Builders of small wafer process and inspection tools need a robot that swaps wafers at a station: it takes the finished wafer out and puts the next one in without a trip to the cassette between. The product is a dual-arm wafer handling robot with a lift, a turning upper body and two arms. It is sold from a catalogue to tool builders, who may fit their own end effectors.

It works round the clock in a cleanroom at atmospheric pressure. If power fails, the lift must not drop and held wafers must stay held. Protective earthing follows IEC 60204-1. The controller is a separate, existing cabinet.

The tool frame has four M10 fixings on a 350 mm circle, at 45° to the front. The robot must bolt to it by its foot or by the top of its body. End effectors fasten with four M3 screws on a 25 × 25 mm square. The tool supplies vacuum of at least −40 kPa through two 6 mm tubes.

The maker is a precision machining and assembly shop. Dedicated tooling may cost at most €2,000 for any one piece.

| Need | Target or limit |
|---|---|
| Yearly volume | 300 |
| Load on each arm, end effector included | 1 kg |
| Wafers | 100 and 150 mm |
| Reach, turning axis to wafer centre, each arm | at least 500 mm |
| Lift | at least 300 mm, at 500 mm/s |
| Turn | at least 300°, at 250°/s |
| Top speed of wafer in and out | at least 900 mm/s |
| Repeatability | ±0.1 mm |
| Height of fixed body | at most 550 mm |
| Upper wafer plane above mounting face, lift down | at most 750 mm |
| Mass, for a two-person lift | at most 55 kg |
| Supply to controller | 230 V, 1,200 W |
| Cleanliness | ISO 14644-1 class 5 |
| Factory cost without controller | €9,000 |

## Design

**What the swap asks of the machine**

Both wafers must travel along the same line into a station, one above the other. That gives four driven motions: lift, turn and one in-and-out motion for each arm. The hardest case is an arm at full reach with 1 kg on it. There, one arc-minute of error at the turning axis moves the wafer 600 × 0.00029 = 0.17 mm, more than the ±0.1 mm allowed. Lash and wind-up near the root of the arm therefore matter most.

**Two folding arms on side-by-side shoulders**

Each arm has two links of 165 mm. The shoulder is driven and belts drive the rest: 50 to 25 teeth at the elbow, 19 to 38 at the wrist. The elbow turns twice as fast as the shoulder, so the fork keeps its heading and runs straight. Separate motors at elbows and wrists would add four motors and drives, and put their mass out on the arms. The cost target speaks against them.

At ±76° of shoulder swing the wrist moves 330 × sin 76° = 320 mm each way. The wafer centre then lies 602 mm from the axis on the upper arm and 571 mm on the lower. At 180°/s the fork peaks at 3.14 × 0.33 = 1.04 m/s.

Shoulders on one common axis would make a slimmer turret, but drives and arms would then be stacked. A second shoulder drive adds 72 mm and a second layer of links 27 + 32 = 59 mm. Even with the lift cut to 300 mm, which lowers the body by 40 mm, the upper wafer would lie at 682 − 40 + 131 = 773 mm, past the limit. Side by side, 148 mm apart, both share one turret 77 mm high. The fork planes are 20 mm apart, which leaves 10 mm between the lower wrist's lid and the screw tips under the upper fork.

**Turning without gears**

A geared servo is smaller for its torque, but its error is multiplied by the reach. The turn and both shoulders therefore use frameless direct-drive motors with 20-bit ring encoders; one count at 602 mm is 0.004 mm. All three share one stator diameter, bearing and bearing plate; the turn motor has twice the stack length.

The turn motor is rated at 8.2 N m. Two 1 kg loads at full reach are 0.36 + 0.33 = 0.69 kg m², so at that torque, even without the links, it takes 0.37 s to reach 250°/s. Turning with the arms drawn in is quicker. A shoulder's 4.3 N m gives 4.3 / 0.33 = 13 N at the fork in mid-stroke, and accelerating 1 kg at 5 m/s² takes 5 N of it.

The elbows and wrists turn in one-piece crossed roller bearings. About 8 N m of tilt at the elbow loads its 52 mm roller circle with 2 × 8 / 0.052 = 310 N, against a 10.6 kN rating.

**A lift that fits beside its own tube**

The moving part with both loads is estimated at 27 kg, or 265 N. A belt lift on a 24-tooth pulley would need 265 × 0.0191 = 5.1 N m just to hold it, so it would need a gearbox. A 16 × 10 ball screw needs 0.42 N m. The 400 W motor, at 1.27 N m, gives 718 N of thrust after losses, and 3,000 rpm gives exactly 500 mm/s.

In line with the screw, even a 300 mm lift needs 140 mm for the motor, 30 mm for its shaft, 28 mm for the support bearings and 368 mm of thread. That is 566 mm before the flanges, which breaks the height limit. The motor therefore stands beside the screw and drives it by a short belt below. The screw can be driven backwards by the load, so the motor has a spring brake.

Two size 15 rails carry the carriage on four blocks, in rows 64 mm apart. Standing still, an estimated 50 N m of tilt puts 50 / 0.064 / 2 = 390 N on each block, against 5.3 kN. Urethane bumpers meet the flanges 3 mm past each end of travel.

**Keeping dust inside**

The 130 mm lift tube passes the top flange with a 1.5 mm gap. Bellows would close it, but they flex beside the wafers and take up height. Two fans in the base draw air in through the gap instead. Going down at full speed the tube displaces 0.0133 m² × 0.5 m/s = 24 m³/h, and the fans move 64 m³/h in free air. Vents in the tube's foot and the turret floor, with the hollow posts in the shoulders, let the same fans draw on the arms.

**Lines through the turning axis**

A slip ring would allow endless turning, but 300° does not need it. Six lines go up a fixed standpipe and lie in two and a half loose turns inside the lift tube, clamped in glands at both ends. An energy chain takes up the lift. The turret's stop pin meets a slider between two urethane cords, so the travel can be 171.6° each way. A fixed stop as wide as the cushion would cost range. Vacuum continues through the hollow posts and a rotary union at each elbow.

Each motor cable has an earth core. Tags ahead of the plugs earth the carriage and turret even with a motor unplugged.

**Holding the wafer**

The fork is 2.4 mm thick 7075 with three acetal pads. The vacuum pad's 8.5 mm cup gives 57 mm² × 0.04 MPa = 2.3 N. A 150 mm wafer weighs about 28 g, so with an assumed friction of 0.2 it holds to about 16 m/s². The valves are open without power, so the wafer stays held while the tool's vacuum lasts.

**What 300 a year allows**

A die-casting tool for the turret or links costs many times the €2,000 limit, and the bearing seats would still need machining. Structural pieces are milled, turned or sawn from 6061. The arms' pulleys, hollow posts and forks are 7075, for their teeth, small threads and thin sections. The column is clad in folded 1.5 mm stainless 304, and lids are laser-cut 5052. Both arms use the same links, pulleys and forks, which doubles those batches.

**Building and servicing it**

The rails and upright go on the base first. The carriage follows as a finished unit with its motor, lift tube and ball screw, then the posts and top flange. The turret comes with both shoulder drives built in. The arms are added link by link, then wrists and forks, and the panel and covers close the column.

For service, the turret's lid slides out in two halves from under the arms and bares the motor plugs. Each arm belt has an eccentric roller as tensioner, reached under the link's lid.

**Check against the brief**

- Volume, 300: served by machining and sheet work without dedicated moulds.
- Load, 1 kg: met by the arm's drives and bearings, not by the standard fork. Over 76° a shoulder's 4.3 N m gives 5.7 J, enough to bring 10 kg, well over arm and load, to 1,040 mm/s. With 10 N at the wafer centre, 136.5 mm from its clamp, the fork sags 10 × 136.5³ / (3 × 71,700 × 40.3) = 2.9 mm. Heavy loads need a stiffer end effector.
- Wafers, 100 and 150 mm: met; both rest on all three pads.
- Reach, 500 mm: met, 571 mm on the shorter arm.
- Lift: met, 340 mm at 500 mm/s, with no speed in reserve at the motor's rating.
- Turn: met, 340° at 250°/s.
- Wafer speed, 900 mm/s: met, 1,040 mm/s in mid-stroke.
- Repeatability: to be tested; belt stretch is the main doubt.
- Body height: met as drawn, 485 mm, or 498 mm over the handle screws, which leaves 52 mm for the ball screw's brake.
- Upper wafer plane: met, 682 mm.
- Mass: not yet shown. The specified 50 kg leaves 5 kg, and the parts still missing have to be added up with the rest.
- Supply: the motors' rated outputs total about 460 W, which leaves room for losses. All peaks at full speed would take 2,150 × 0.5 + 23 × 4.36 + 2 × 12 × 3.14 = 1,250 W before losses, so the controller must cap them to stay within 1,200 W; peaks are to be tested.
- Cleanliness, earthing and round-the-clock duty: to be tested.
- Frame, end effector and vacuum connections: met; both flanges carry the 350 mm circle, each wrist the 25 × 25 mm square for M3 and the panel two 6 mm unions, and the handles unscrew if the robot is bolted up by its top.
- Power failure: open for the lift. The spring brake must hold 0.42 N m and stop the fall, but its torque isn't given and must come from the motor's maker. Not met for the wafers: they stay held only while the tool's vacuum lasts, as the robot has no reservoir. Before release each vacuum line needs one ahead of its solenoid valve, behind a non-return valve; its size follows from the measured leakage and the holding time that the buyer needs.
- Cost: not costed; a costing must show the €9,000, and at most €2,000 for any one piece's fixtures and tools. Belt-driven elbows and wrists, shared drive parts and identical arms serve it.

Known weak spots: the wafer stands 0.3 mm above the fork's top face, so only vacuum and friction hold it sideways. Friction has to be measured and acceleration kept within it, or the fork needs edge stops. The turning axes have no brakes; without power their drives short the windings, and the run-on must be calculated. The lift's brake acts through the belt, so a broken belt would let the lift's 27 kg fall, onto a hand if one is below. Before release the ball screw needs a spring brake of its own and a sensor that closes it as soon as the belt fails; the brake's torque, the drop before it grips and the body height that it may cost have still to be worked out. The model does not yet have this brake and sensor, nor the vacuum reservoirs and their non-return valves. At a shoulder's 12 N m peak the elbow belt carries about 300 N, which may limit acceleration; the belt's permitted pull has to be obtained and the torque set to suit. The air drawn through the arms has not been measured. The turn's end stop is sized for 3.2 J, but at 250°/s two 1 kg loads at full reach alone carry 0.5 × 0.69 × 4.36² = 6.6 J, so a coasting turret would drive the slider onto metal. Before release it needs a stronger cushion, or the controller a lower turning speed with the arms out, which misses the 250°/s and so needs the buyer's consent.

design.py (build123d, millimetres) builds the pieces and their assembly, and ends with product, the parts list, where each made piece names the folder of its shop programs. Its other words: bodies: what moves as one, the first standing still; joins: how the copies of a body hold; joints: a tree, each at 0 in the pose drawn; stops: copies that meet at the end of a range; couples: gears, screws, belts and cables; springs: their two ends; cables: drawn only; order: each copy with the way it comes from, and how far; show: about six seconds of the product at work; stands: false if it is held, hung or bolted down; mounted: what a wall, door or bench holds; yearly: how many are made in a year; spec: the ratings, loads, sizes and flows of such a product; drives: what moves each axis; tools: tool points with their payload; unit: two parts of one bought reducer or screw. Part 1 of 5:

FILE: design.py
"""Dual-arm wafer handling robot: lift Z, turn T, and two belt-coupled arms R and W with vacuum forks."""

import math
from functools import cache

from build123d import *


HEADING = 31.5  # T, from the front toward the right
SWING = {"R": 44.5, "W": 34}  # shoulder angles from the folded pose
STROKE, SWING_MAX = 340, 76  # what the controller allows; T turns 170 each way
OVERRUN, SWING_STOP = 3, SWING_MAX + 3  # where the bumpers touch; the lift's limit sensors switch 1 past the stroke

# Screws: clearance hole, counterbore and pitch; heads as diameter and height
CLEAR = {2: 2.4, 2.5: 2.9, 3: 3.4, 4: 4.5, 5: 5.5, 6: 6.6}
COUNTERBORE = {3: (6, 3.4), 4: (8, 4.4), 5: (10, 5.4)}
PITCH = {2: 0.4, 2.5: 0.45, 3: 0.5, 4: 0.7, 5: 0.8, 6: 1, 8: 1.25}
HEADS = {"ISO4762": {2.5: (4.5, 2.5), 3: (5.5, 3), 4: (7, 4), 5: (8.5, 5), 6: (10, 6)},
         "ISO7380": {2.5: (4.7, 1.4), 3: (5.7, 1.65), 4: (7.6, 2.2)},
         "ISO10642": {2: (4.48, 1.24), 3: (6.72, 1.86), 4: (8.96, 2.48), 5: (11.2, 3.1)}}
KEY = {2: 1.3, 2.5: 1.5, 3: 2, 4: 2.5, 5: 3, 6: 4}
LEAD_IN, WASHER_T, EIGHT_WAYS = 0.5, 0.8, [22.5 + 45 * k for k in range(8)]
PRESS, SLIP, PILOT_PLAY = -0.02, 0.02, 0.04  # dowel holes, and what comes off a spigot

# Home marks of T and the elbows
MARK_W, MARK_DEPTH, MARK_L, ELBOW_MARK, ELBOW_MARK_L = 1, 0.5, 13, 70, 6

# Flanges
FLANGE_W, FLANGE_CUT, FLANGE_T, BODY_H = 300, 30, 9, 485
CEILING = BODY_H - FLANGE_T
INNER_H = CEILING - FLANGE_T
MOUNT_R, MOUNT_D, LEVEL_ANGLE = 175, 11, 6
HANDLE_X, HANDLE_Y = 143, 50
TUBE_GAP = 1.5

# Covers
COLUMN_W, COLUMN_CUT, COVER_T, COVER_R, COVER_GAP = 260, 40, 1.5, 2, 0.4
SEAM_Y, COVER_ROWS = 22, (58, 243, 423)
BLOCK_W, BLOCK_H, BLOCK_BACK_H, BLOCK_DEPTH, BLOCK_SCREWS = 28, 20, 26, 21, (141, 149.5)
BLOCK_ANGLES, NOTCH_W = (-45, -135), 31.5
CORNER_R = (COLUMN_W - COLUMN_CUT) / math.sqrt(2)
PANEL_W, PANEL_TOP = 110, 289
SOCKETS = {"Power socket": (-19, 110), "Signal socket": (19, 110), "IO socket": (19, 165)}
SOCKET_D, SOCKET_PITCH, UNIONS, BUTTON = 24, 25, [(-19, 45), (19, 45)], (-19, 200)

# Frame
UPRIGHT_W, UPRIGHT_FRONT, RAIL_SEAT, RIB_H = 110, -128, -100, 2
UPRIGHT_SCREWS = [(0, -114.5)] + [(side * x, y) for side in (-1, 1) for x, y in ((40, -106), (30, -114.5), (40, -123))]
UPRIGHT_DOWELS = [(-15, -114.5), (15, -114.5)]
POST_W, POST_T, POST_SCREW, POST_HOLE, REAR_POST_X = 45, 15, 10, 15, 62
POST_FACE = COLUMN_W / 2 - COVER_T
POST_MID = POST_FACE - POST_T / 2
POSTS = [(POST_MID, SEAM_Y, -90), (-POST_MID, SEAM_Y, 90), (-REAR_POST_X, POST_MID, 0), (REAR_POST_X, POST_MID, 0)]
POST_INNER_X = REAR_POST_X - POST_HOLE
FANS, FAN_W, FAN_T, FAN_PITCH, FAN_FOOT, FAN_BORE = [(-25.5, -38), (25.5, -38)], 50, 15, 40, 4, 47
DUCT_DEPTH, REAR_DUCT_W, REAR_DUCT_X, SIDE_DUCT_W, SIDE_DUCTS, EARTH = 5, 80, -2, 44, (-20, 64), (-58, 100)
BUMPERS, BUMPER = [(-64, -56), (64, -56)], (20, 22, 6, 8)  # diameter and height; its stud's thread and length

# Lift guide, size 15 low profile rails with short blocks
RAIL_X, RAIL_W, RAIL_H, RAIL_L, RAIL_PITCH, RAIL_HOLES, RAIL_SINK = 32, 15, 12.5, 464, 60, 8, 5.3
RAIL_Z = BODY_H / 2
RAIL_ROWS = [RAIL_Z + RAIL_PITCH * (k - (RAIL_HOLES - 1) / 2) for k in range(RAIL_HOLES)]
RUNNER_W, RUNNER_H, RUNNER_L, RUNNER_PITCH, RUNNER_ROWS = 34, 24, 40.1, 26, (40.5, 104.5)
PLATE_W, PLATE_T, PLATE_Z, PLATE_H = 156, 8, 20.5, 104
PLATE_Y = RAIL_SEAT + RUNNER_H
PLATE_SCREWS = [(side * 68, z) for side in (-1, 1) for z in (52, 72, 92)]
PLATE_DOWELS = [(-68, 62), (68, 82)]
SENSOR_Y, SENSOR_ROWS, SENSOR_W, SENSOR_PITCH = -104, (18, 467), 17, 10.5
DOG_SIZE, DOG_NOSE, DOG_SLOT, DOG_ROWS = (16, 27, 4), 19, 4, (38, 107)  # passes 2 in front of a sensor
DOG_SCREWS = [(-(UPRIGHT_W + SENSOR_W) / 2, z) for z in DOG_ROWS]

# Lift drive, 16 x 10 ball screw
SCREW_AT, SCREW_D, SCREW_LEAD = (91, -20), 16, 10
SCREW_END, SCREW_JOURNAL, SCREW_SHOULDER, SCREW_TOP, SCREW_TIP = 12, 26, 60, 468, 479
SCREW_TURN = math.degrees(math.atan2(SCREW_AT[1], SCREW_AT[0])) + 90  # flats face the lift tube
NUT_Z, NUT_D, NUT_L, NUT_FLANGE_D, NUT_FLANGE_T, NUT_PCD = 80, 28, 47, 48, 10, 38
NUT_ANGLES = (0, 45, 135, 180, 225, 315)
SUPPORT_Z, SUPPORT_W, SUPPORT_D, SUPPORT_PCD = 49, 44, 36, 44
SERVO_Z, SERVO_W, SERVO_L, SERVO_PILOT, SERVO_PCD, SERVO_WAY, SERVO_SPAN = 41, 60, 140, 50, 70, 97.5, 90
BRACKET_DECK, BRACKET_TUNNEL, BRACKET_LEGS = 32, 24, [(90, -56), (104, -56)]
TOP_BLOCK, TOP_BLOCK_SCREWS, TOP_WELL = (34, 54, 9), [(x, y) for x in (-8, 8) for y in (-20, 20)], (27, 5)
BELT_WELL = (54, 6)  # under each pulley: room for its end screw, and for a new belt to pass
Z_TEETH, Z_PULLEY, Z_PULLEY_TOP, Z_BELT, Z_HUB_D, Z_HUB_TOP, Z_SET_SCREW, SCREW_HUB_D = 24, 11, 24, 17.2, 28, 29.5, 26.5, 18
SCREW_KEY, SERVO_KEY = (10, 3, 12, 1.8, 18.8), (14, 5, 18, 3, 22)  # DIN 6885 A: the shaft; the key's width, length, depth in the shaft and height
END_WASHER_D, END_WASHER_T = 20, 3
SUPPORT_FOOT, SUPPORT_T, LOCK_NUT_H, SERVO_FLANGE = 32, 10, 7, 8
LOCK_NUT_Z = SUPPORT_FOOT - LOCK_NUT_H

# Direct drives, measured up from the floor of their chambers
STATOR_D, STATOR_BORE, ROTOR_D, ROTOR_BORE, WINDING_H, WINDING_R = 115, 87, 85.8, 72, 6.5, (44.8, 54.7)
T_STACK, ARM_STACK, STACK_Z, CHAMBER_D, GLUE = 50, 25, 13.5, 111.6, 0.06
LID_Z, SEAT_Z = 22, 32  # plus the stack: under the bearing plate, and under the bearing
BEARING_BORE, BEARING_D, BEARING_H, BEARING_INNER_PCD, BEARING_OUTER_PCD = 35, 95, 15, 45, 83
CAP_D, CAP_T, CAP_PCD, CAP_PILOT, CAP_RING_R = 129, 5, 121, 5, 51
SLEEVE_CUP, SLEEVE_GRIP, SLEEVE_WELL, GUIDE_Z, GUIDE_PLAY = 62, 19, 10, 14, 0.4  # a post guides the sleeve's bore, which reaches down to the magnets' lower edge
RING_Z, RING_D, RING_BORE, READER_R, READER_ANGLE, READER_PITCH, READER_H = 7, 80, 66, 36, 175, 19, 6.5

# Sockets of the direct drives, IEC 61076-2 M12 and M8, and unions for the vacuum tubes
SOCKET_THREAD = {"Motor socket": 12, "Encoder socket": 8, "Tube union": 8}
SOCKET_NOSE, SOCKET_BACK, PLUG_Z, PLUG_L = 18, 14, 10, {"Motor": 38, "Encoder": 30}
T_SOCKETS = {"Motor socket": (-110, -25), "Encoder socket": (-92, -25)}
ARM_SOCKETS = {"Motor socket": (16, 56), "Encoder socket": (-16, 56), "Tube union": (0, 34)}  # across the pocket, and up from the turret's underside
SOCKET_KNEE, SOCKET_TAIL, PLUG_KNEE, PLUG_TAIL = 8.5, 14, 27, {"Motor": 28, "Encoder": 22}  # of the angled ones in the turret
SOCKET_Y, SOCKET_PLATE_T, SOCKET_BEND, SOCKET_RIM = 57, 3, 3, 9.5
TONGUE_W, TONGUE_Y, TONGUE_Z, TONGUE_SCREWS = 18, 6, 69, [(0, 12), (0, 22)]
T_LEAD_ANGLE, T_LEAD_WAY, ARM_LEAD_ANGLE, ARM_LEAD_W = 205, (17, 19), 128, 21
PLUG_PLATE, PLUG_PLATE_X, PLUG_PLATE_SCREWS = (37, 34, 3), -102.5, [(-102, -6.5), (-90, -6.5)]

# Cable glands, EN 62444 with EN 60423 threads: the thread and its length; size across flats, height, and the insert's diameter
PIPE_GLAND, TURRET_GLAND, GLAND_PITCH, GLAND_HEX, INSERT_H, INSERT_GRIP = (25, 8, 29, 27, 21), (20, 7, 24, 24, 17), 1.5, 6, 10, 0.2
GLAND_AT, GLAND_LINE_R, GLAND_LINES = (0, 40), 4, {"Motor socket": -30, "Encoder socket": 210, "Tube union": 90}

# Carriage and lift tube
CARRIAGE_Z, FLOOR_T, CARRIAGE_R, EAR_Y = 34, 7, 68, -48
CARRIAGE_FLOOR = CARRIAGE_Z + FLOOR_T
CARRIAGE_TOP = CARRIAGE_FLOOR + LID_Z + T_STACK
CARRIAGE_EARTH, TURRET_EARTH = (-74, -6.5), (-8, 96)
WING_X, WING_T, WING_TOP = -107, 10, 52
BUMPER_SEAT = CEILING - STROKE - OVERRUN - BUMPER[1]
STANDPIPE_D, STANDPIPE_BORE, STANDPIPE_L, STANDPIPE_SEAT, STANDPIPE_BOSS = 30, 22, 142, (26, 20), 38
FOOT_Z = CARRIAGE_FLOOR + SEAT_Z + T_STACK + BEARING_H
FOOT_T, FOOT_SPIGOT, FOOT_SPIGOT_H, FOOT_CUP = 12, 112, 18, 92
FOOT_VENT_D, FOOT_VENT_ANGLES = 7, [a for a in range(0, 360, 20) if a % 60]
TUBE_D, TUBE_BORE, TUBE_PCD, TUBE_RADIAL = 130, 110, 120, 9
TUBE_Z = FOOT_Z + FOOT_T
TUBE_ANGLES, TUBE_DOWEL, DOWEL_SLOT_L = (70, 90, 110, 250, 270, 290), 80, 5

# End stops of T and the shoulders
STOP_PIN_D, STOP_GRIP, T_PIN_R, T_PIN_SEAT, ARM_PIN_R, ARM_PIN_SEAT = 8, 8.5, 55, 8, 58, 12
STOP_H, STOP_ARC, STOP_ANGLES, STOP_CHANNEL = 12, 118, (-112.5, -67.5, 67.5, 112.5), (60.6, 62, 8.4)  # the channel's radius, half angle and height
SLIDER_ARC, SLIDER_GIVE, SLIDER_PLAY, LUG_W, LUG_R, LUG_H, CORD_D = 12, 13, 0.2, 8, 57, 19.5, 8
T_STOP = 180 - math.degrees(math.asin((LUG_W + STOP_PIN_D) / 2 / T_PIN_R))
ARM_STOP_H, ARM_STOP_ANGLES, ARM_BUMPER, ARM_BUMPER_Y, ARM_BUMPER_Z = 14, (-67.5, -22.5, 22.5, 67.5), (12, 12, 4, 6), 57.5, 7.5
ARM_STOP_X = STOP_PIN_D / 2 + ARM_BUMPER[1] - ARM_PIN_R * math.cos(math.radians(SWING_STOP))

# Turret
TURRET_Z, TURRET_TOP, TURRET_LID_T, TURRET_RECESS = 494, 571, 2, 2
SHOULDER_X, LOBE_R, NOSE_Y, NOSE_R = 74, 68, 65, 50
TURRET_FLOOR = TURRET_Z + FLOOR_T
TUBE_L = TURRET_Z + TURRET_RECESS - TUBE_Z
TURRET_POCKET, LID_SEAM = [(14, 74, 29), (-14, 74, 29), (-16.5, 44, 11), (*GLAND_AT, 12), (16.5, 44, 11)], 0.2
TURRET_VENTS, TURRET_VENT_D = [(-19.5, 44.5), (19.5, 44.5)], 11
TURRET_LID_SCREWS = [(0, -110), (0, 110)] + [(x, y) for x in (-52, 52) for y in (-74, 74)]
SHOULDER_POST_D, SHOULDER_POST_BORE, SHOULDER_POST_PCD, SHOULDER_POST_FOOT = 26, 12, 19.5, 54
FOOT_PCD, FOOT_ANGLES, FOOT_DOWEL, POST_FOOT_T, POST_PILOT = 42, (-105, 0, 105), -50, 5, 2

# Links; heights from each link's underside
LINK, LID_T, END_R = 165, 1.5, 40
FIRST_Z, FIRST_H, FIRST_R, FIRST_STRAIGHT, FIRST_WALL, FIRST_FLOOR, FIRST_NOTCH = 573, 27, 70, 105, 4, 3.5, 14
SECOND_Z, SECOND_H, SECOND_WALL, SECOND_FLOOR, SECOND_NOTCH = 604, 32, 3.5, 4.2, 26
FIRST_LID_SCREWS = [(-64, 0), (83, -64), (83, 64), (143, -47), (143, 47)]
SECOND_LID_SCREWS = [(-35, 0), (90, -35.5), (90, 35.5)]
GAUGE_PORT = (96, 23)  # a hole in the link's side, plugged by a screw
BOSS_R, POCKET_R, RING_WALL_R = 4.5, 3.5, 47
FIRST_BOSS, FIRST_RELIEF = (32.5, 8), 0.5  # radius and height round the hub screws
SKIRT_R, SKIRT_H = (64, 67.5), 1.5  # runs 0.5 over the turret's lid, round the stop pin's slot
INNER_WALL_R, INNER_WALL, REAR_RIB, LEDGE_RIB_Z, BELT_ROOM = 43, 6, 20, 8, 4.5
ELBOW_WINDOW, WRIST_WINDOW = (60, 30, 24.3, 15.5), (66, 33, 33, 17)  # length, half width, end radius, depth
WRIST_COVER_SCREWS = [(LINK + 36.3, 0), *SECOND_LID_SCREWS[1:]]
BOTTOM_COVER_R, BOTTOM_COVER_T = 39.5, 1

# Elbow and wrist joints
COLLAR_D, COLLAR_H, COLLAR_T, COLLAR_BORE, COLLAR_PCD, COLLAR_RADIAL = 84, 9, 2.5, 56, 72.5, 5.5
RADIAL_ANGLES, GROOVE_W = (-90, 0, 90), 3.2
ELBOW_COLLAR, WRIST_COLLAR, JOINT_GAP = 29, 32, 2  # top of the collar; gap to the next link
RING_R = 39.5  # pilots the collar
JOINT_BORE, JOINT_D, JOINT_H, LEDGE_D, PINCH = 40, 65, 10, 59, 0.15  # the outer ring stands proud by more than it and its seat can stray, 0.125
HUB_BORE, HUB_PCD, HUB_SHOULDER, HUB_DOWEL = 21, 31, 47, 30
SPACER_PILOT, HUB_GAP, SPACER_SPIGOT, BRIM_R, MAZE_GAP = 1.6, 0.4, (23, 2.5), 31, 0.4
HUB_L = JOINT_H - SPACER_PILOT - HUB_GAP
ELBOW_POST_D, ELBOW_POST_BORE, ELBOW_POST_PCD, ELBOW_POST_FOOT, ELBOW_FOOT_T = 20, 10, 15, 66, 4
ELBOW_FOOT_PCD, ELBOW_FOOT_ANGLES, ELBOW_FOOT_DOWEL, HOSE_WAY = 56.5, (-90, -30, 30, 90), 60, 6
ELBOW_COVER_SCREWS = [(LINK + ELBOW_FOOT_PCD / 2, 0), (LINK - 52, -36), (LINK - 52, 36)]

# Belts, HTD 5M, 9 wide
BELT_PITCH, BELT_W, BELT_BACK, BELT_LAND, TOOTH_W, TOOTH_H = 5, 9, 1.17, 0.57, 3.05, 2.06
GROOVE_R, GROOVE_DEPTH, TIP_ROUND = TOOTH_W / 2, 2.16, 0.45  # a gap is as wide as a tooth, so the belt has no lash
FIRST_BELT = (50, 25, 105, 90, 10.2)  # teeth of both pulleys and of the belt; the idler's place and height
SECOND_BELT = (19, 38, 96, 50, 10.4)
IDLER_D, IDLER_BORE, IDLER_H, THROW = 28, 15, 7, 4
ROLLER_D, ROLLER_H, ROLLER_LIP = 32, 11, 26
IDLER_ROOM = THROW + ROLLER_D / 2 + 0.5
ECCENTRIC_FOOT, ECCENTRIC_AF, ECCENTRIC_HEAD, ECCENTRIC_FLAT = (18, 1), 12, 7, 4.5
SHOULDER_PULLEY_Z, SHOULDER_PULLEY_H, SHOULDER_PULLEY_SEAT = 4.2, 12, 8.5
ELBOW_PULLEY_Z, WRIST_PULLEY_Z = 5.4, 5.6
ELBOW_RIM_R, WRIST_RIM_R, LOW_RIM_T, LOW_RIM_GAP, LOW_RIM_BOSS, LOW_RIM_PCD = 22, 31.5, 0.8, 0.1, (32.4, 2), 27
FIXED_PULLEY_Z, FIXED_PULLEY_H, FIXED_PULLEY_SEAT = 4.6, 14.4, 10.4

# Forks; the origin is the middle of the 25 x 25 screw pattern
FORK_T, FORK_ROOT, FORK_BACK, FORK_PITCH, FORK_NECK = 2.4, 35, 17.5, 25, -73.5
FORK_FLARE, FORK_SHOULDER, FORK_GAP, FORK_THROAT, FORK_TIP = (35, -101), (42, -131), 65, -163.5, -176
WAFER_Y, WAFER_STEPS, WAFER_STEP = -160.5, (75.5, 50.5), 0.2
PAD_Y, PAD_H, PAD_STEM, PAD_BARB, PAD_CUP, PAD_PORT, TIP_RELIEF = -122, 0.7, 3.1, 3.3, (8.5, 0.3), 1.5, (5, 0.6)
TIP_X = (FORK_SHOULDER[0] + FORK_GAP / 2) / 2
CHANNEL_W, STRIP_W, FORK_CHANNEL, PAD_WELL = 4, 8, 0.6, 1.4
STRIP_T, STRIP_RECESS = 0.4, 0.5  # a fixture holds a strip flush with the fork's seat while its glue cures
FORK_DOWELS, FORK_DOWEL_SEAT = [(-FORK_PITCH / 2, 0), (FORK_PITCH / 2, 0)], 3.7
SEAL_D, SEAL_CORD, SEAL_DEPTH, PORT_D = 7, 1.5, 1.15, 2  # for a 4 x 1.5 O-ring
PORT_CHANNEL, CHANNEL_START = 0.3, -6  # the fork's channel is shallow under the O-ring's seat
SLOT_W, CLAMP_W, CLAMP_L, CLAMP_T = 42, 40, 42, 3
FORK_LEVEL = {"R": 681.5, "W": 661.5}
FORK_AT = {"R": (SHOULDER_X, -121), "W": (-SHOULDER_X, -90)}

# Wrists; heights from the top of the spacer ring
WRIST_Z = SECOND_Z + WRIST_COLLAR + JOINT_GAP
LOWER_R, LOWER_H, LOWER_FLOOR, LOWER_HEEL, LOWER_WING, LOWER_FRONT = 38, 25, 4.5, -36, (-36, -80), -66
NOSE_W, NOSE_L, NOSE_CUT, NOSE_Z, NOSE_FILLET = 50, 25, 4, 14.5, 3.5
LOWER_LID_T, LOWER_LID_SCREWS = 2, [(-28, 18), (25, 22), (12, -33), (-36, -72)]
LOWER_LID_FLUSH = [(-23, -8), (-4, 33), (33, -3), (-54, -64), (-94, -62)]
UPPER_R, UPPER_Z, UPPER_TOP, UPPER_FLOOR, UPPER_LID_T, UPPER_TOE, UPPER_HEEL = 39, 3, 15, 6, 1, -30, -56.5
UPPER_LID_R, UPPER_LID_ANGLES, ELBOW_ROOM = 34.5, (10, 90, 170), 10.4
RISER_Y, RISER_W, RISER_X, RISER_POST, RISER_END, RISER_LEDGE, RISER_TOP, RISER_CUT = -69, 48, -95, 13, -42, 24, 39, 6
RISER_SCREW, LEDGE_X, RISER_PASSAGE, RISER_FILLET = 14.5, -49.5, 20.5, 4
RISER_DOWEL, SPIGOT_D, SPIGOT_GAP, BRACKET_WAY = 20.5, 8.6, 0.1, 9.1
POST_X = RISER_X + RISER_POST / 2
BRACKET_T, BRACKET_NOSE_W, BRACKET_OUTER_R, BRACKET_INNER_R = 10, 54, 20, 7.5
BRACKET_SLOT = FORK_LEVEL["R"] - WRIST_Z - RISER_TOP
BRACKET_CHANNEL, BRACKET_CHANNEL_W, BRACKET_PLUG = 3.6, 3.2, 7.2

# Handles
ROD_D, EYE_D, ROD_BEND = 8, 13, 10
HANDLE_KNEE, HANDLE_LEG, HANDLE_DROP = 17, 31, 52

# Harness
MOTOR_CABLE, THIN_CABLE, HOSE_D, LEAD_D, WIRE_D, EARTH_CORE, UNDER_CARRIAGE = 5, 4, 4, 3.2, 1.4, 1.6, 20
COIL_R, COIL_Z, COIL_PITCH, COIL_TURNS, COIL_SPREAD, BUNDLE_R, BUNDLE_TURN = 33, 280, 60, 2.5, 16, 5.6, 150
BUNDLE = {"Motor socket": -1, "Tube union": 0, "Encoder socket": 1}  # an arm's three lines, side by side
SWIVEL_BARB, SWIVEL_DEPTH, SWIVEL_REACH = 6.5, 19, 11.5
BANJO_D, BANJO_H, BANJO_HEAD, BANJO_STUD, BARB_H, BARB_REACH = 7, 7, 2.2, 2.5, 4.5, 10.5

# Service plate
SERVICE_T, SERVICE_Z, SERVICE_TOP, SERVICE_FOOT, SERVICE_LEFT = 4, 202, 431, 232, -102
SERVICE_Y = POST_FACE - POST_T - SERVICE_T
CHAIN_X, CHAIN_W, CHAIN_INSIDE, CHAIN_H, CHAIN_R, CHAIN_L = -88, 38, 30, 15, 48, 340
CHAIN_FIXED_Z, CHAIN_MOVING_Z, CHAIN_PIVOT, CHAIN_TONGUE, CHAIN_SCREWS = 211, 43, 23, 2.5, [(-8, 0), (8, 0)]
WING_Y = SERVICE_Y - CHAIN_H - 2 * CHAIN_R
VALVE_X, FILTER_X, VALVE_Z, VALVE_SIZE, VALVE_PITCH = 33, 9, 285, (14, 40, 17.5), 30
BOARD_Z, BOARD_SIZE, BOARD_HOLES, STANDOFF_H = 378, (78, 64, 1.6), (68, 54), 8
PLUGS = {"IO": (0, -22), "brake": (25, -10), "button": (-25, -10), "R valve": (-25, 2), "W valve": (25, 2), "fan 1": (-25, 14), "fan 2": (25, 14),
         "low limit": (-20, 25), "high limit": (-6.5, 25), "R switch": (7, 25), "W switch": (20.5, 25)}
EAR_T, PORT_H = 3, 12
DISPLAY_Y, DISPLAY_X, DISPLAY_W, DISPLAY_EAR, DISPLAY_PLATE, DISPLAY_SCREWS = 94, 18, 30, 20, (92, 48, 3), (82, 38)


# ---------------------------------------------------------------- Sketches, places and holes
LOW, HIGH = (Align.CENTER, Align.CENTER, Align.MIN), (Align.CENTER, Align.CENTER, Align.MAX)


def polar(r, angle, centre=(0, 0)):
    return centre[0] + r * math.cos(math.radians(angle)), centre[1] + r * math.sin(math.radians(angle))


def bolt_circle(pcd, angles, centre=(0, 0)):
    """Points at the given angles, or so many evenly spaced."""
    return [polar(pcd / 2, a, centre) for a in ([360 * k / angles for k in range(angles)] if isinstance(angles, int) else angles)]


def grid(w, h, centre=(0, 0)):
    return [(centre[0] + x * w / 2, centre[1] + y * h / 2) for x in (-1, 1) for y in (-1, 1)]


def turned(points, angle, centre=(0, 0)):
    c, s = math.cos(math.radians(angle)), math.sin(math.radians(angle))
    return [(centre[0] + x * c - y * s, centre[1] + x * s + y * c) for x, y in points]


def facing(point, way):
    return Plane(origin=point, z_dir=way).location


def up(points, z):
    return [Pos(x, y, z) for x, y in points]


def down(points, z):
    return [Pos(x, y, z) * Rot(180, 0, 0) for x, y in points]


def radial(r, angles, z, centre=(0, 0)):
    return [facing((*polar(r, a, centre), z), (*polar(1, a), 0)) for a in angles]


def drill(places, d, depth):
    with Locations(*places):
        Cylinder(d / 2, depth, align=HIGH, mode=Mode.SUBTRACT)


def tap(places, size, engaged):
    """A blind thread, with three pitches of room under the screw."""
    drill(places, size, round(engaged + 3 * PITCH[size] + 0.4, 1))


def counterbore(places, size, depth):
    drill(places, CLEAR[size], depth)
    drill(places, *COUNTERBORE[size])


def countersink(places, size, depth, deeper=0):
    r, hole = HEADS["ISO10642"][size][0] / 2 + deeper, CLEAR[size] / 2
    drill(places, CLEAR[size], depth)
    with Locations(*places):
        Cone(hole, r, r - hole, align=HIGH, mode=Mode.SUBTRACT)


def seat(places, d, depth, lead=LEAD_IN):
    """A bore with its lead-in."""
    drill(places, d, depth)
    with Locations(*places):
        Cone(d / 2, d / 2 + lead, lead, align=HIGH, mode=Mode.SUBTRACT)


def home_mark(name):
    start, end, out = HOME_MARKS[name]
    with BuildSketch(Plane(origin=(Vector(start) + end) / 2, x_dir=Vector(end) - start, z_dir=out).offset(-MARK_DEPTH)) as mark:
        SlotCenterToCenter(math.dist(start, end), MARK_W)
    extrude(mark.sketch, amount=2 * MARK_DEPTH, mode=Mode.SUBTRACT)


def normals(circles):
    """The outward direction of each straight of a band laid anticlockwise round circles (x, y, r); r is negative where the band passes on its back."""
    return [math.degrees(math.atan2(b[1] - a[1], b[0] - a[0]) + math.asin((a[2] - b[2]) / math.dist(a[:2], b[:2]))) - 90 for a, b in zip(circles, circles[1:] + circles[:1])]


def wrap(r, start, end):
    return (end - start) % 360 if r >= 0 else -((start - end) % 360)


def band(circles):
    """The face inside that band; a circle of no radius is a corner."""
    ways = normals(circles)
    with BuildSketch() as sketch:
        with BuildLine():
            for k, (a, b) in enumerate(zip(circles, circles[1:] + circles[:1])):
                Line(polar(a[2], ways[k], a), polar(b[2], ways[k], b))
                if a[2]:
                    ThreePointArc(*(polar(a[2], ways[k - 1] + f * wrap(a[2], ways[k - 1], ways[k]), a) for f in (0, 0.5, 1)))
        make_face()
    return sketch.sketch


def corners(builder):
    """The vertices at which a sketch's outline kinks."""
    sketch = builder.sketch_local

    def kinks(v):
        a, b = (e.tangent_at(0 if (e @ 0 - Vector(v)).length < 1e-4 else 1) for e in sketch.edges() if min((e @ t - Vector(v)).length for t in (0, 1)) < 1e-4 and not e.is_closed)
        return abs(a.dot(b)) < 0.999
    return sketch.faces()[0].vertices().filter_by(kinks)


def nearest(sketch, *points):
    return [sketch.vertices().sort_by_distance((*p, 0))[0] for p in points]


def octagon(width, cut):
    h = width / 2
    return [p for a in (0, 90, 180, 270) for p in turned([(h - cut, -h), (h, cut - h)], a)]


def sector(inner, outer, half, corner=0):
    """Part of a ring, to both sides of +X."""
    with BuildSketch() as sketch:
        with BuildLine():
            for r in (inner, outer):
                CenterArc((0, 0), r, -half, 2 * half)
            for a in (-half, half):
                Line(polar(inner, a), polar(outer, a))
        make_face()
        if corner:
            fillet(sketch.vertices(), corner)
    return sketch.sketch


def chamfered(profile):
    """A turned profile of (r, z); a third number breaks that corner."""
    points = []
    for k, p in enumerate(profile):
        if len(p) == 2:
            points.append(p)
        else:
            for q in (profile[k - 1], profile[(k + 1) % len(profile)]):
                f = p[2] / math.dist(p[:2], q[:2])
                points.append((p[0] + f * (q[0] - p[0]), p[1] + f * (q[1] - p[1])))
    return points


def section(profile):
    with BuildSketch(Plane.XZ) as sketch:
        Polygon(*chamfered(profile), align=None)
    return sketch.sketch


def ring_profile(bore, d, h, edge=0.3):
    return [(bore / 2, 0, edge), (d / 2, 0, edge), (d / 2, h, edge), (bore / 2, h, edge)]


def pitch_r(teeth):
    return teeth * BELT_PITCH / (2 * math.pi)


def tip_r(teeth):
    return round(pitch_r(teeth) - BELT_LAND, 2)


def groove_centres(teeth):
    """The middle of a tooth gap that lies on +X, and of the round on the tip beside it."""
    gap, tip, apart = tip_r(teeth) - GROOVE_DEPTH + GROOVE_R, tip_r(teeth) - TIP_ROUND, GROOVE_R + TIP_ROUND
    return Vector(gap, 0), Vector(polar(tip, math.degrees(math.acos((gap ** 2 + tip ** 2 - apart ** 2) / (2 * gap * tip)))))


def grooves(teeth, z, phase=0):
    """The tooth gaps of an HTD 5M pulley, with the rounds on the tips."""
    gap, tip = groove_centres(teeth)
    flank, land = gap + (tip - gap).normalized() * GROOVE_R, tip.normalized() * tip_r(teeth)
    shoulder = tip + ((flank + land) / 2 - tip).normalized() * TIP_ROUND
    half = [(p.X, p.Y) for p in (flank, shoulder, land)]
    tooth = [(x, -y) for x, y in half[::-1]] + [(gap.X - GROOVE_R, 0), *half, polar(tip_r(teeth), 180 / teeth)]
    points = [p for k in range(teeth) for p in turned(tooth, phase + 360 * k / teeth)]
    with BuildSketch(Plane.XY.offset(z)) as sketch:
        Circle(tip_r(teeth) + 1)
        with BuildLine():
            for arc in zip(points[::2], points[1::2], points[2::2] + points[:1]):
                ThreePointArc(*arc)
        make_face(mode=Mode.SUBTRACT)
    return sketch.sketch


def belt_runs(circles):
    """Straights and wraps in order, each as its length, circle, starting direction and turn."""
    ways, runs = normals(circles), []
    for k, a in enumerate(circles):
        b, after = circles[(k + 1) % len(circles)], ways[(k + 1) % len(circles)]
        runs.append((math.dist(polar(a[2], ways[k], a), polar(b[2], ways[k], b)), a, ways[k], 0))
        runs.append((math.radians(wrap(b[2], ways[k], after)) * b[2], b, ways[k], wrap(b[2], ways[k], after)))
    return runs


@cache
def belt_circles(belt):
    """Both pulleys of a link, and the idler pushed in until the belt is taut."""
    first, second, teeth, idler_x, _ = belt
    pulleys, r = [(0, 0, pitch_r(first)), (LINK, 0, pitch_r(second))], ROLLER_D / 2 + BELT_BACK
    way = math.radians(normals(pulleys)[1])
    loose = (pitch_r(first) + r - idler_x * math.cos(way)) / math.sin(way) - 0.1
    tight = loose - 30
    for _ in range(30):
        y = (loose + tight) / 2
        if sum(run[0] for run in belt_runs([*pulleys, (idler_x, y, -r)])) > teeth * BELT_PITCH:
            tight = y
        else:
            loose = y
    return [*pulleys, (idler_x, round(y, 2), -r)]


def driven_phase(circles):
    """Where the second pulley has a tooth gap when the first has one on +X."""
    straight, first, way, _ = belt_runs(circles)[0]
    return way - (way * first[2] + math.degrees(straight)) / circles[1][2]


def eccentric_screw(belt):
    x, y, _ = belt_circles(belt)[2]
    return x + THROW, y


# Patterns that two pieces share
POST_SCREWS = [p for x, y, a in POSTS for p in turned([(-POST_SCREW, 0), (POST_SCREW, 0)], a, (x, y))]
CORNER_SCREWS = [polar(r, a) for a in BLOCK_ANGLES for r in BLOCK_SCREWS]
FAN_SCREWS = [p for fan in FANS for p in grid(FAN_PITCH, FAN_PITCH, fan)]
RUNNER_SCREWS = [(x + side * RUNNER_PITCH / 2, z) for x in (-RAIL_X, RAIL_X) for z in RUNNER_ROWS for side in (-1, 1)]
SERVO_AT = polar(SERVO_SPAN, SERVO_WAY, SCREW_AT)
SERVO_SCREWS = bolt_circle(SERVO_PCD, 4, SERVO_AT)
BRACKET_SCREWS = BRACKET_LEGS + SERVO_SCREWS[:3]
SUPPORT_SCREWS = bolt_circle(SUPPORT_PCD, [SCREW_TURN + a for a in (45, 135, 225, 315)], SCREW_AT)
NUT_SCREWS = bolt_circle(NUT_PCD, [SCREW_TURN + a for a in NUT_ANGLES], SCREW_AT)
READER_AT = polar(READER_R, READER_ANGLE)
READER_SCREWS = turned([(0, -READER_PITCH / 2), (0, READER_PITCH / 2)], READER_ANGLE, READER_AT)
SLEEVE_SCREWS, POST_TOP_ANGLES = bolt_circle(BEARING_INNER_PCD, 8), (45, 135, 225, 315)
FORK_SCREWS = grid(FORK_PITCH, FORK_PITCH)
CAP_SCREWS = bolt_circle(CAP_PCD, EIGHT_WAYS)
VALVE_SCREWS = [(side * x, VALVE_Z + z * VALVE_PITCH / 2) for x in (VALVE_X, FILTER_X) for side in (-1, 1) for z in (-1, 1)]
DISPLAY_EARS = [(x, y) for x in (-DISPLAY_X, DISPLAY_X) for y in (-DISPLAY_EAR, DISPLAY_EAR)]
LEDGE_SCREWS = [(LEDGE_X, RISER_Y + side * RISER_SCREW) for side in (-1, 1)]
RISER_SCREWS = [(POST_X, RISER_Y + side * RISER_SCREW) for side in (-1, 1)]
LEDGE_DOWELS, RISER_DOWELS = ([(x, RISER_Y + side * RISER_DOWEL) for side in (-1, 1)] for x in (LEDGE_X, POST_X))
SHOULDERS = {"R": Rot(0, 0, 180) * Pos(SHOULDER_X, 0, 0), "W": Pos(SHOULDER_X, 0, 0)}
POCKETS = {arm: shoulder * Pos(-SHOULDER_X, 0, 0) for arm, shoulder in SHOULDERS.items()}
ELBOW = (LINK, 0)
HOME_MARKS = {"Turret": [(0, -NOSE_Y - NOSE_R, z) for z in (0, MARK_L)] + [(0, -1, 0)],  # both ends, and the way that it faces
              "Top flange": [(0, UPRIGHT_SCREWS[0][1] - COUNTERBORE[5][0] / 2 - y, FLANGE_T) for y in (0, MARK_L)] + [(0, 0, 1)],
              "First link": [(*polar(END_R, ELBOW_MARK, ELBOW), ELBOW_COLLAR - COLLAR_H - z) for z in (0, ELBOW_MARK_L)] + [(0, 1, 0)],
              "Second link": [(-END_R, 0, z) for z in (0, MARK_L)] + [(-1, 0, 0)]}


# ---------------------------------------------------------------- Column
@cache
def flange_blank():
    """What both flanges share: outline, mounting holes and levelling threads."""
    with BuildPart() as flange:
        with BuildSketch():
            Polygon(*octagon(FLANGE_W, FLANGE_CUT), align=None)
        extrude(amount=FLANGE_T)
        drill(up(bolt_circle(2 * MOUNT_R, (45, 135, 225, 315)), FLANGE_T), MOUNT_D, FLANGE_T)
        drill(up(bolt_circle(2 * MOUNT_R, [a + side * LEVEL_ANGLE for a in (45, 135, 225, 315) for side in (-1, 1)]), FLANGE_T), 6, FLANGE_T)
    return flange.part


def make_base_flange():
    with BuildPart() as flange:
        add(flange_blank())
        counterbore(down(UPRIGHT_SCREWS + POST_SCREWS + BRACKET_SCREWS, 0), 5, FLANGE_T)
        counterbore(down(CORNER_SCREWS, 0), 3, FLANGE_T)
        drill(up(UPRIGHT_DOWELS, FLANGE_T), 5 + SLIP, FLANGE_T)
        drill(up(FANS, FLANGE_T), FAN_BORE, FLANGE_T)  # exhaust
        with BuildSketch():  # on a closed bench it leaves by ducts to the rear and left edges
            with Locations((REAR_DUCT_X, FANS[0][1] - FAN_W / 2)):
                RectangleRounded(REAR_DUCT_W, FLANGE_W, 11, align=(Align.CENTER, Align.MIN))
            with Locations(*[(0, y) for y in SIDE_DUCTS]):
                Rectangle(FLANGE_W, SIDE_DUCT_W, align=(Align.MAX, Align.CENTER))
        extrude(amount=DUCT_DEPTH, mode=Mode.SUBTRACT)
        drill(up([SCREW_AT, SERVO_AT], FLANGE_T), *BELT_WELL)
        drill(up(FAN_SCREWS, FLANGE_T), 3, FLANGE_T)
        drill(up([EARTH], FLANGE_T), 4, FLANGE_T)
    return flange.part


def make_top_flange():
    with BuildPart() as flange:
        add(flange_blank())
        seat(up([(0, 0)], FLANGE_T), TUBE_D + 2 * TUBE_GAP, FLANGE_T)
        with BuildSketch():  # window for the vacuum switches
            with Locations((0, DISPLAY_Y)):
                RectangleRounded(2 * DISPLAY_X + DISPLAY_W + 6, DISPLAY_PLATE[1] + 1, POCKET_R)
        extrude(amount=FLANGE_T, mode=Mode.SUBTRACT)
        with BuildSketch(Plane.XY.offset(FLANGE_T)):  # their plate lies flush, clear of the turret
            with Locations((0, DISPLAY_Y)):
                RectangleRounded(DISPLAY_PLATE[0] + 1, DISPLAY_PLATE[1] + 1, POCKET_R)
        extrude(amount=-DISPLAY_PLATE[2], mode=Mode.SUBTRACT)
        counterbore(up(UPRIGHT_SCREWS + POST_SCREWS, FLANGE_T), 5, FLANGE_T)
        counterbore(up(CORNER_SCREWS, FLANGE_T), 3, FLANGE_T)
        counterbore(up(turned(TOP_BLOCK_SCREWS, 0, SCREW_AT), FLANGE_T), 4, FLANGE_T)
        drill(up([p for a in (0, 90, 180, 270) for p in turned([(HANDLE_X, -HANDLE_Y), (HANDLE_X, HANDLE_Y)], a)], FLANGE_T), 5, FLANGE_T)
        drill(up(grid(*DISPLAY_SCREWS, (0, DISPLAY_Y)), FLANGE_T), 3, FLANGE_T)
        drill(down(UPRIGHT_DOWELS, 0), 5 + SLIP, 6)
        drill(down([SCREW_AT], 0), *TOP_WELL)  # room for the ball screw's end
        home_mark("Top flange")
    return flange.part


def make_upright():
    """Carries both rails against the shoulders of a middle rib."""
    with BuildPart() as upright:
        with BuildSketch():
            with Locations((0, UPRIGHT_FRONT)):
                Rectangle(UPRIGHT_W, RAIL_SEAT - UPRIGHT_FRONT, align=(Align.CENTER, Align.MIN))
                Rectangle(2 * RAIL_X - RAIL_W, RAIL_SEAT + RIB_H - UPRIGHT_FRONT, align=(Align.CENTER, Align.MIN))
        extrude(amount=INNER_H)
        tap([facing((x, RAIL_SEAT, z - FLANGE_T), (0, 1, 0)) for x in (-RAIL_X, RAIL_X) for z in RAIL_ROWS], 4, 8.8)
        tap(down(UPRIGHT_SCREWS, 0) + up(UPRIGHT_SCREWS, INNER_H), 5, 8.4)
        drill(down(UPRIGHT_DOWELS, 0) + up(UPRIGHT_DOWELS, INNER_H), 5 + PRESS, 9)
        tap([facing((-UPRIGHT_W / 2, SENSOR_Y, z + side * SENSOR_PITCH / 2 - FLANGE_T), (-1, 0, 0)) for z in SENSOR_ROWS for side in (-1, 1)], 3, 8)
    return upright.part


def make_post():
    """Ties the flanges together and takes the covers' screws."""
    with BuildPart() as post:
        Box(POST_W, POST_T, INNER_H, align=LOW)
        ends = [(-POST_SCREW, 0), (POST_SCREW, 0)]
        tap(down(ends, 0) + up(ends, INNER_H), 5, 8.4)
        drill([facing((x, POST_T / 2, z - FLANGE_T), (0, 1, 0)) for x in (-POST_HOLE, POST_HOLE) for z in COVER_ROWS], 4, POST_T)
    return post.part


def make_corner_block():
    """Shows through a notch of the front cover, and backs it with a step."""
    with BuildPart() as block:
        with Locations((-BLOCK_DEPTH, 0, 0)):
            Box(BLOCK_DEPTH, BLOCK_W, BLOCK_H, align=(Align.MIN, Align.CENTER, Align.MIN))
            Box(BLOCK_DEPTH - COVER_T - 0.1, BLOCK_W, BLOCK_BACK_H, align=(Align.MIN, Align.CENTER, Align.MIN))
        tap(down([(r - CORNER_R, 0) for r in BLOCK_SCREWS], 0), 3, 6.4)
    return block.part


def cover_path(seam):
    """The outside of a cover that faces -Y and ends at y = seam."""
    h = COLUMN_W / 2
    half = [(h - COLUMN_CUT, -h), (h, COLUMN_CUT - h), (h, seam)]
    return [(-x, y) for x, y in half[::-1]] + half


def cover_section(seam):
    outside = cover_path(seam)
    inset = COVER_T * math.tan(math.radians(22.5))
    half = [(outside[3][0] - inset, outside[3][1] + COVER_T), (outside[4][0] - COVER_T, outside[4][1] + inset), (outside[5][0] - COVER_T, seam)]
    inside = [(-x, y) for x, y in half[::-1]] + half
    with BuildSketch(Plane.XY.offset(COVER_GAP)) as sketch:
        Polygon(*outside, *inside[::-1], align=None)
        fillet(nearest(sketch, *outside[1:-1]), COVER_R + COVER_T)
        fillet(nearest(sketch, *inside[1:-1]), COVER_R)
    return sketch.sketch


FRONT_SEAM, REAR_SEAM = SEAM_Y - COVER_GAP, -SEAM_Y - COVER_GAP
REAR_HOLES = [(side * (REAR_POST_X + POST_HOLE), z) for side in (-1, 1) for z in COVER_ROWS] + [(side * POST_INNER_X, COVER_ROWS[2]) for side in (-1, 1)]
PANEL_HOLES = [(side * POST_INNER_X, z) for side in (-1, 1) for z in COVER_ROWS[:2]]


def make_front_cover():
    with BuildPart() as cover:
        extrude(cover_section(FRONT_SEAM), amount=INNER_H - 2 * COVER_GAP, dir=(0, 0, 1))
        drill([facing((side * COLUMN_W / 2, SEAM_Y - POST_HOLE, z - FLANGE_T), (side, 0, 0)) for side in (-1, 1) for z in COVER_ROWS], CLEAR[4], COVER_T)
        with Locations(*[Rot(0, 0, a) * Pos(CORNER_R, 0, z) for a in BLOCK_ANGLES for z in (0, INNER_H)]):
            Box(4 * COVER_T, NOTCH_W, 2 * (BLOCK_H + COVER_GAP), mode=Mode.SUBTRACT)
    return cover.part


def make_rear_cover():
    with BuildPart() as cover:
        extrude(cover_section(REAR_SEAM), amount=INNER_H - 2 * COVER_GAP, dir=(0, 0, 1))
        drill([facing((side * COLUMN_W / 2, -SEAM_Y - POST_HOLE, z - FLANGE_T), (side, 0, 0)) for side in (-1, 1) for z in COVER_ROWS], CLEAR[4], COVER_T)
        drill([facing((x, -COLUMN_W / 2, z - FLANGE_T), (0, -1, 0)) for x, z in REAR_HOLES], CLEAR[4], COVER_T)
        with Locations((0, -COLUMN_W / 2, 0)):  # opening for the panel
            Box(PANEL_W + 2 * COVER_GAP, 4 * COVER_T, PANEL_TOP + COVER_GAP - FLANGE_T, align=LOW, mode=Mode.SUBTRACT)
    return cover.part


SOCKET_SCREWS = [p for at in SOCKETS.values() for p in grid(SOCKET_PITCH, SOCKET_PITCH, at)]


def make_connector_panel():
    """Lies in the rear cover's opening."""
    with BuildPart() as panel:
        with BuildSketch():
            with Locations((0, FLANGE_T + COVER_GAP)):
                RectangleRounded(PANEL_W, PANEL_TOP - FLANGE_T - COVER_GAP, 1, align=(Align.CENTER, Align.MIN))
        extrude(amount=COVER_T)
        drill(up(PANEL_HOLES, COVER_T), CLEAR[4], COVER_T)
        drill(up(SOCKETS.values(), COVER_T), SOCKET_D + 0.4, COVER_T)
        drill(up(SOCKET_SCREWS, COVER_T), CLEAR[3], COVER_T)
        drill(up(UNIONS, COVER_T), 12.2, COVER_T)
        drill(up([BUTTON], COVER_T), 16.2, COVER_T)
    return panel.part


SERVICE_HOLES = [(side * POST_INNER_X, z) for side in (-1, 1) for z in COVER_ROWS[1:]]
SERVICE_THREADS = VALVE_SCREWS + grid(*BOARD_HOLES, (0, BOARD_Z)) + turned(CHAIN_SCREWS, 0, (CHAIN_X, CHAIN_FIXED_Z))


def make_service_plate():
    """Carries board, valves and filters; the energy chain is fixed to it and rolls along it."""
    right, inner = PANEL_W / 2, POST_HOLE - REAR_POST_X + 7
    with BuildPart() as plate:
        with BuildSketch() as outline:
            Polygon((SERVICE_LEFT, SERVICE_Z), (inner, SERVICE_Z), (inner, SERVICE_FOOT), (right, SERVICE_FOOT), (right, SERVICE_TOP), (SERVICE_LEFT, SERVICE_TOP), align=None)
            fillet(outline.vertices(), 3)
        extrude(amount=SERVICE_T)
        drill(up(SERVICE_HOLES, SERVICE_T), CLEAR[4], SERVICE_T)
        drill(up(SERVICE_THREADS, SERVICE_T), 3, SERVICE_T)
    return plate.part

def make_plug_plate():
    """Holds the sockets of the T drive on the carriage's wing."""
    width, depth, t = PLUG_PLATE
    with BuildPart() as plate:
        with BuildSketch():
            with Locations((PLUG_PLATE_X, WING_Y - 0.5)):
                RectangleRounded(width, depth, 3, align=(Align.CENTER, Align.MAX))
        extrude(amount=t)
        drill(up(PLUG_PLATE_SCREWS, t), CLEAR[4], t)
        for name, at in T_SOCKETS.items():
            drill(up([at], t), SOCKET_THREAD[name] + 0.5, t)
    return plate.part


def make_interconnect_board():
    """Fuses and distributes the 24 V."""
    with BuildPart() as board:
        Box(*BOARD_SIZE, align=LOW)
        drill(up(grid(*BOARD_HOLES), BOARD_SIZE[2]), 3.2, BOARD_SIZE[2])
    return board.part


def make_display_plate():
    """Holds both vacuum switches in the top flange."""
    width, depth, t = DISPLAY_PLATE
    with BuildPart() as plate:
        with BuildSketch():
            RectangleRounded(width, depth, 3)
            with GridLocations(2 * DISPLAY_X, 1, 2, 1):
                Rectangle(DISPLAY_W + 0.6, DISPLAY_W + 0.6, mode=Mode.SUBTRACT)
        extrude(amount=t)
        countersink(up(grid(*DISPLAY_SCREWS), t), 3, t)
        drill(up(DISPLAY_EARS, t), 2.5, t)
    return plate.part


EYE_PROFILE = ring_profile(CLEAR[5], EYE_D, ROD_D, 0.5)


def make_handle():
    """A loop of rod that hangs outward and down, TIG welded to two eyes; twice the robot's weight gives it 140 MPa."""
    reach, drop = polar(HANDLE_LEG, -HANDLE_DROP, (HANDLE_KNEE, ROD_D / 2))
    half = [(EYE_D / 2, HANDLE_Y, ROD_D / 2), (HANDLE_KNEE, HANDLE_Y, ROD_D / 2), (reach, HANDLE_Y, drop)]
    with BuildPart() as handle:
        with BuildLine() as path:
            FilletPolyline(*[(x, -y, z) for x, y, z in half], *half[::-1], radius=ROD_BEND)
        with BuildSketch(Plane.YZ.offset(EYE_D / 2)):
            with Locations((-HANDLE_Y, ROD_D / 2)):
                Circle(ROD_D / 2)
        sweep(path=path.line)
    return handle.part


def make_handle_eye():
    with BuildPart() as eye:
        revolve(section(EYE_PROFILE), Axis.Z)
    return eye.part


# ---------------------------------------------------------------- Lift drive
def make_drive_bracket():
    """A bridge over the lift belt that carries the screw's support and the servo motor."""
    top, deck, side = SUPPORT_Z - FLANGE_T, BRACKET_DECK - FLANGE_T, POST_FACE - POST_T - 1
    front, ear, waist = BRACKET_LEGS[0][1] - 7, PLATE_W / 2 + 4, CARRIAGE_R + 2.5
    with BuildPart() as bracket:
        with BuildSketch() as outline:
            with Locations(SERVO_AT):
                RectangleRounded(SERVO_W + 4, SERVO_W + 4, 10, rotation=45)
            Polygon((ear, front), (side, front), (side, SERVO_AT[1]), (waist, SERVO_AT[1]), (waist, -16), (65, -41), (ear, -45), align=None)
            fillet(nearest(outline, (side, 57), (waist, 33), (waist, -16), (ear, -45)), 7.5)
            fillet(corners(outline), 4)
        extrude(amount=top)
        with Locations((0, SCREW_AT[1] + SUPPORT_W / 2 + 6, SERVO_Z - FLANGE_T)):
            Box(FLANGE_W, FLANGE_W, top, align=(Align.CENTER, Align.MIN, Align.MIN), mode=Mode.SUBTRACT)
        extrude(band([(*SCREW_AT, BRACKET_TUNNEL), (*SERVO_AT, BRACKET_TUNNEL)]), amount=deck, mode=Mode.SUBTRACT)
        with Locations((0, front + 14, 0)):
            Box(FLANGE_W, SERVO_AT[1] - front - 28, deck, align=(Align.CENTER, Align.MIN, Align.MIN), mode=Mode.SUBTRACT)
        with BuildSketch():  # the motor slides here, on M4 screws in its 5.5 holes, to tension the belt
            with Locations(SERVO_AT):
                SlotCenterToCenter(1.5, SERVO_PILOT + 0.1, rotation=SERVO_WAY)
        extrude(amount=top, mode=Mode.SUBTRACT)
        seat(up([SCREW_AT], top), SUPPORT_D, top)
        tap(up(SUPPORT_SCREWS, top), 4, 10.4)
        drill(up(SERVO_SCREWS, SERVO_Z - FLANGE_T), 4, 10.5)
        tap(down(BRACKET_SCREWS, 0), 5, 8.4)
    return bracket.part


def make_screw_top_block():
    """Holds the ball screw's floating bearing under the top flange."""
    width, length, height = TOP_BLOCK
    with BuildPart() as block:
        with BuildSketch():
            RectangleRounded(width, length, 4)
        extrude(amount=height)
        seat(down([(0, 0)], 0), 26, height)
        drill(up(TOP_BLOCK_SCREWS, height), 4, height)
    return block.part


def make_carriage_plate():
    """Joins the four runner blocks to the carriage."""
    with BuildPart() as plate:
        with BuildSketch():
            with Locations((0, PLATE_Z)):
                RectangleRounded(PLATE_W, PLATE_H, 4, align=(Align.CENTER, Align.MIN))
        extrude(amount=PLATE_T)
        counterbore(down(RUNNER_SCREWS, 0), 4, PLATE_T)
        drill(up(PLATE_SCREWS, PLATE_T), CLEAR[6], PLATE_T)
        drill(up(PLATE_DOWELS, PLATE_T), 5 + SLIP, PLATE_T)
        drill(up(DOG_SCREWS, PLATE_T), 4, PLATE_T)
    return plate.part


def make_limit_dog():
    """The steel that a limit sensor sees; its slot sets the switching point."""
    width, length, t = DOG_SIZE
    with BuildPart() as dog:
        with BuildSketch():
            with Locations((0, -DOG_NOSE)):
                RectangleRounded(width, length, 2, align=(Align.CENTER, Align.MIN))
            SlotCenterToCenter(DOG_SLOT, CLEAR[4], rotation=90, mode=Mode.SUBTRACT)
        extrude(amount=t)
    return dog.part


def motor_chamber(place, stack):
    """Stator seat, and threads for bearing plate and encoder; place is the middle of the floor."""
    top = LID_Z + stack
    drill([place * Pos(0, 0, top)], CHAMBER_D, top)
    seat([place * Pos(0, 0, top)], STATOR_D + GLUE, top - STACK_Z)
    tap([place * p for p in up(CAP_SCREWS, top)], 3, 7)
    drill([place * p for p in up(READER_SCREWS, 0)], 2.5, FLOOR_T)


def make_carriage():
    """Housing of the T motor, with an arm for the ball nut, ears for the bumpers and a wing for the energy chain."""
    height, front = CARRIAGE_TOP - CARRIAGE_Z, PLATE_Y + PLATE_T
    arm_r = NUT_FLANGE_D / 2
    with BuildPart() as carriage:
        with BuildSketch() as trunk:
            Circle(CARRIAGE_R)
            with Locations((0, front)):
                Rectangle(PLATE_W, EAR_Y - front, align=(Align.CENTER, Align.MIN))
            fillet(nearest(trunk, (-50, EAR_Y), (50, EAR_Y)), 11)
            fillet(corners(trunk), 3)
        extrude(amount=height)
        extrude(Pos(0, 0, NUT_Z - CARRIAGE_Z) * band([(0, 0, CARRIAGE_R), (PLATE_W / 2 - 3, front + 3, 3), (*SCREW_AT, arm_r)]), amount=CARRIAGE_TOP - NUT_Z)
        with BuildSketch() as wing:
            Circle(CARRIAGE_R)
            with Locations((WING_X, WING_Y)):
                Rectangle(-WING_X, WING_T, align=(Align.MIN, Align.MAX))
            fillet(nearest(wing, (-CARRIAGE_R, WING_Y - WING_T), (-CARRIAGE_R, WING_Y)), POCKET_R)
        extrude(amount=WING_TOP - CARRIAGE_Z)
        motor_chamber(Pos(0, 0, FLOOR_T), T_STACK)
        Cylinder(STANDPIPE_BOSS / 2, STANDPIPE_SEAT[1], align=LOW)
        seat(up([(0, 0)], STANDPIPE_SEAT[1]), *STANDPIPE_SEAT)
        with BuildSketch():  # both leads pass here, with their plugs
            with PolarLocations(CARRIAGE_R, 1, T_LEAD_ANGLE):
                SlotCenterToCenter(26, T_LEAD_WAY[0])
        extrude(amount=T_LEAD_WAY[1], mode=Mode.SUBTRACT)
        tap(up(PLUG_PLATE_SCREWS, WING_TOP - CARRIAGE_Z), 4, 7)
        tap(down([CARRIAGE_EARTH], 0), 4, 5.2)
        drill(up(BUMPERS, height), BUMPER[0] + 2, CARRIAGE_TOP - BUMPER_SEAT)
        tap(down(BUMPERS, 0) + up(BUMPERS, BUMPER_SEAT - CARRIAGE_Z), *BUMPER[2:])
        seat(down([SCREW_AT], NUT_Z - CARRIAGE_Z), NUT_D + 0.1, CARRIAGE_TOP - NUT_Z)
        tap(down(NUT_SCREWS, NUT_Z - CARRIAGE_Z), 4, 10.4)
        tap([facing((x, front, z - CARRIAGE_Z), (0, -1, 0)) for x, z in PLATE_SCREWS], 6, 12)
        drill([facing((x, front, z - CARRIAGE_Z), (0, -1, 0)) for x, z in PLATE_DOWELS], 5 + PRESS, 9)
        tap([facing((CHAIN_X + x, WING_Y, CHAIN_MOVING_Z - CARRIAGE_Z), (0, 1, 0)) for x, _ in CHAIN_SCREWS], 3, 5.5)
    return carriage.part


# ---------------------------------------------------------------- Direct drives
PILOT_BORE_R = WINDING_R[1] + 0.7
BEARING_PLATE_PROFILE = [(37, -1, 0.3), (PILOT_BORE_R, -1), (PILOT_BORE_R, -CAP_PILOT, 0.3), (STATOR_D / 2, -CAP_PILOT, LEAD_IN), (STATOR_D / 2, 0), (CAP_D / 2, 0, 0.3), (CAP_D / 2, CAP_T, 0.2), (CAP_RING_R, CAP_T),
                         (CAP_RING_R, SEAT_Z - LID_Z + 2, 0.3), (BEARING_D / 2, SEAT_Z - LID_Z + 2, LEAD_IN), (BEARING_D / 2, SEAT_Z - LID_Z), (37, SEAT_Z - LID_Z, 0.3)]


def make_bearing_plate():
    """Closes a motor chamber, centres in the stator's seat and carries the output bearing."""
    with BuildPart() as plate:
        revolve(section(BEARING_PLATE_PROFILE), Axis.Z)
        countersink(up(CAP_SCREWS, CAP_T), 3, CAP_T)
        drill(up(bolt_circle(BEARING_OUTER_PCD, 8), SEAT_Z - LID_Z), 4, SEAT_Z)
    return plate.part


def sleeve_profile(stack, post):
    bore = (post + GUIDE_PLAY) / 2
    rotor_top, face, rotor = STACK_Z + stack + 2, SEAT_Z + stack, (ROTOR_BORE - PILOT_PLAY) / 2
    spigot, top, ring = (BEARING_BORE - 0.01) / 2, face + BEARING_H + 4, (RING_BORE - PILOT_PLAY) / 2
    return [(SLEEVE_CUP / 2, RING_Z, 0.3), (ring, RING_Z, 0.3), (ring, RING_Z + 2), (rotor, RING_Z + 2, LEAD_IN), (rotor, rotor_top), (38, rotor_top, 0.3), (38, rotor_top + 3.5, 0.3),
            (29, rotor_top + 3.5), (29, face, 0.3), (spigot, face), (spigot, top, LEAD_IN), (bore, top, LEAD_IN), (bore, GUIDE_Z, 1), (SLEEVE_CUP / 2, GUIDE_Z)]


def rotor_sleeve(stack, post):
    """Carries rotor and encoder ring under the bearing's inner ring. As they go in, the post holds the magnets within 0.3 of the middle; the air gap is 0.6."""
    with BuildPart() as sleeve:
        revolve(section(sleeve_profile(stack, post)), Axis.Z)
        drill(up(SLEEVE_SCREWS, SEAT_Z + stack), CLEAR[4], SLEEVE_GRIP)
        drill(down(SLEEVE_SCREWS, GUIDE_Z), SLEEVE_WELL, SEAT_Z + stack - SLEEVE_GRIP - GUIDE_Z)
    return sleeve.part


def make_t_sleeve():
    return rotor_sleeve(T_STACK, STANDPIPE_D)


def make_arm_sleeve():
    return rotor_sleeve(ARM_STACK, SHOULDER_POST_D)
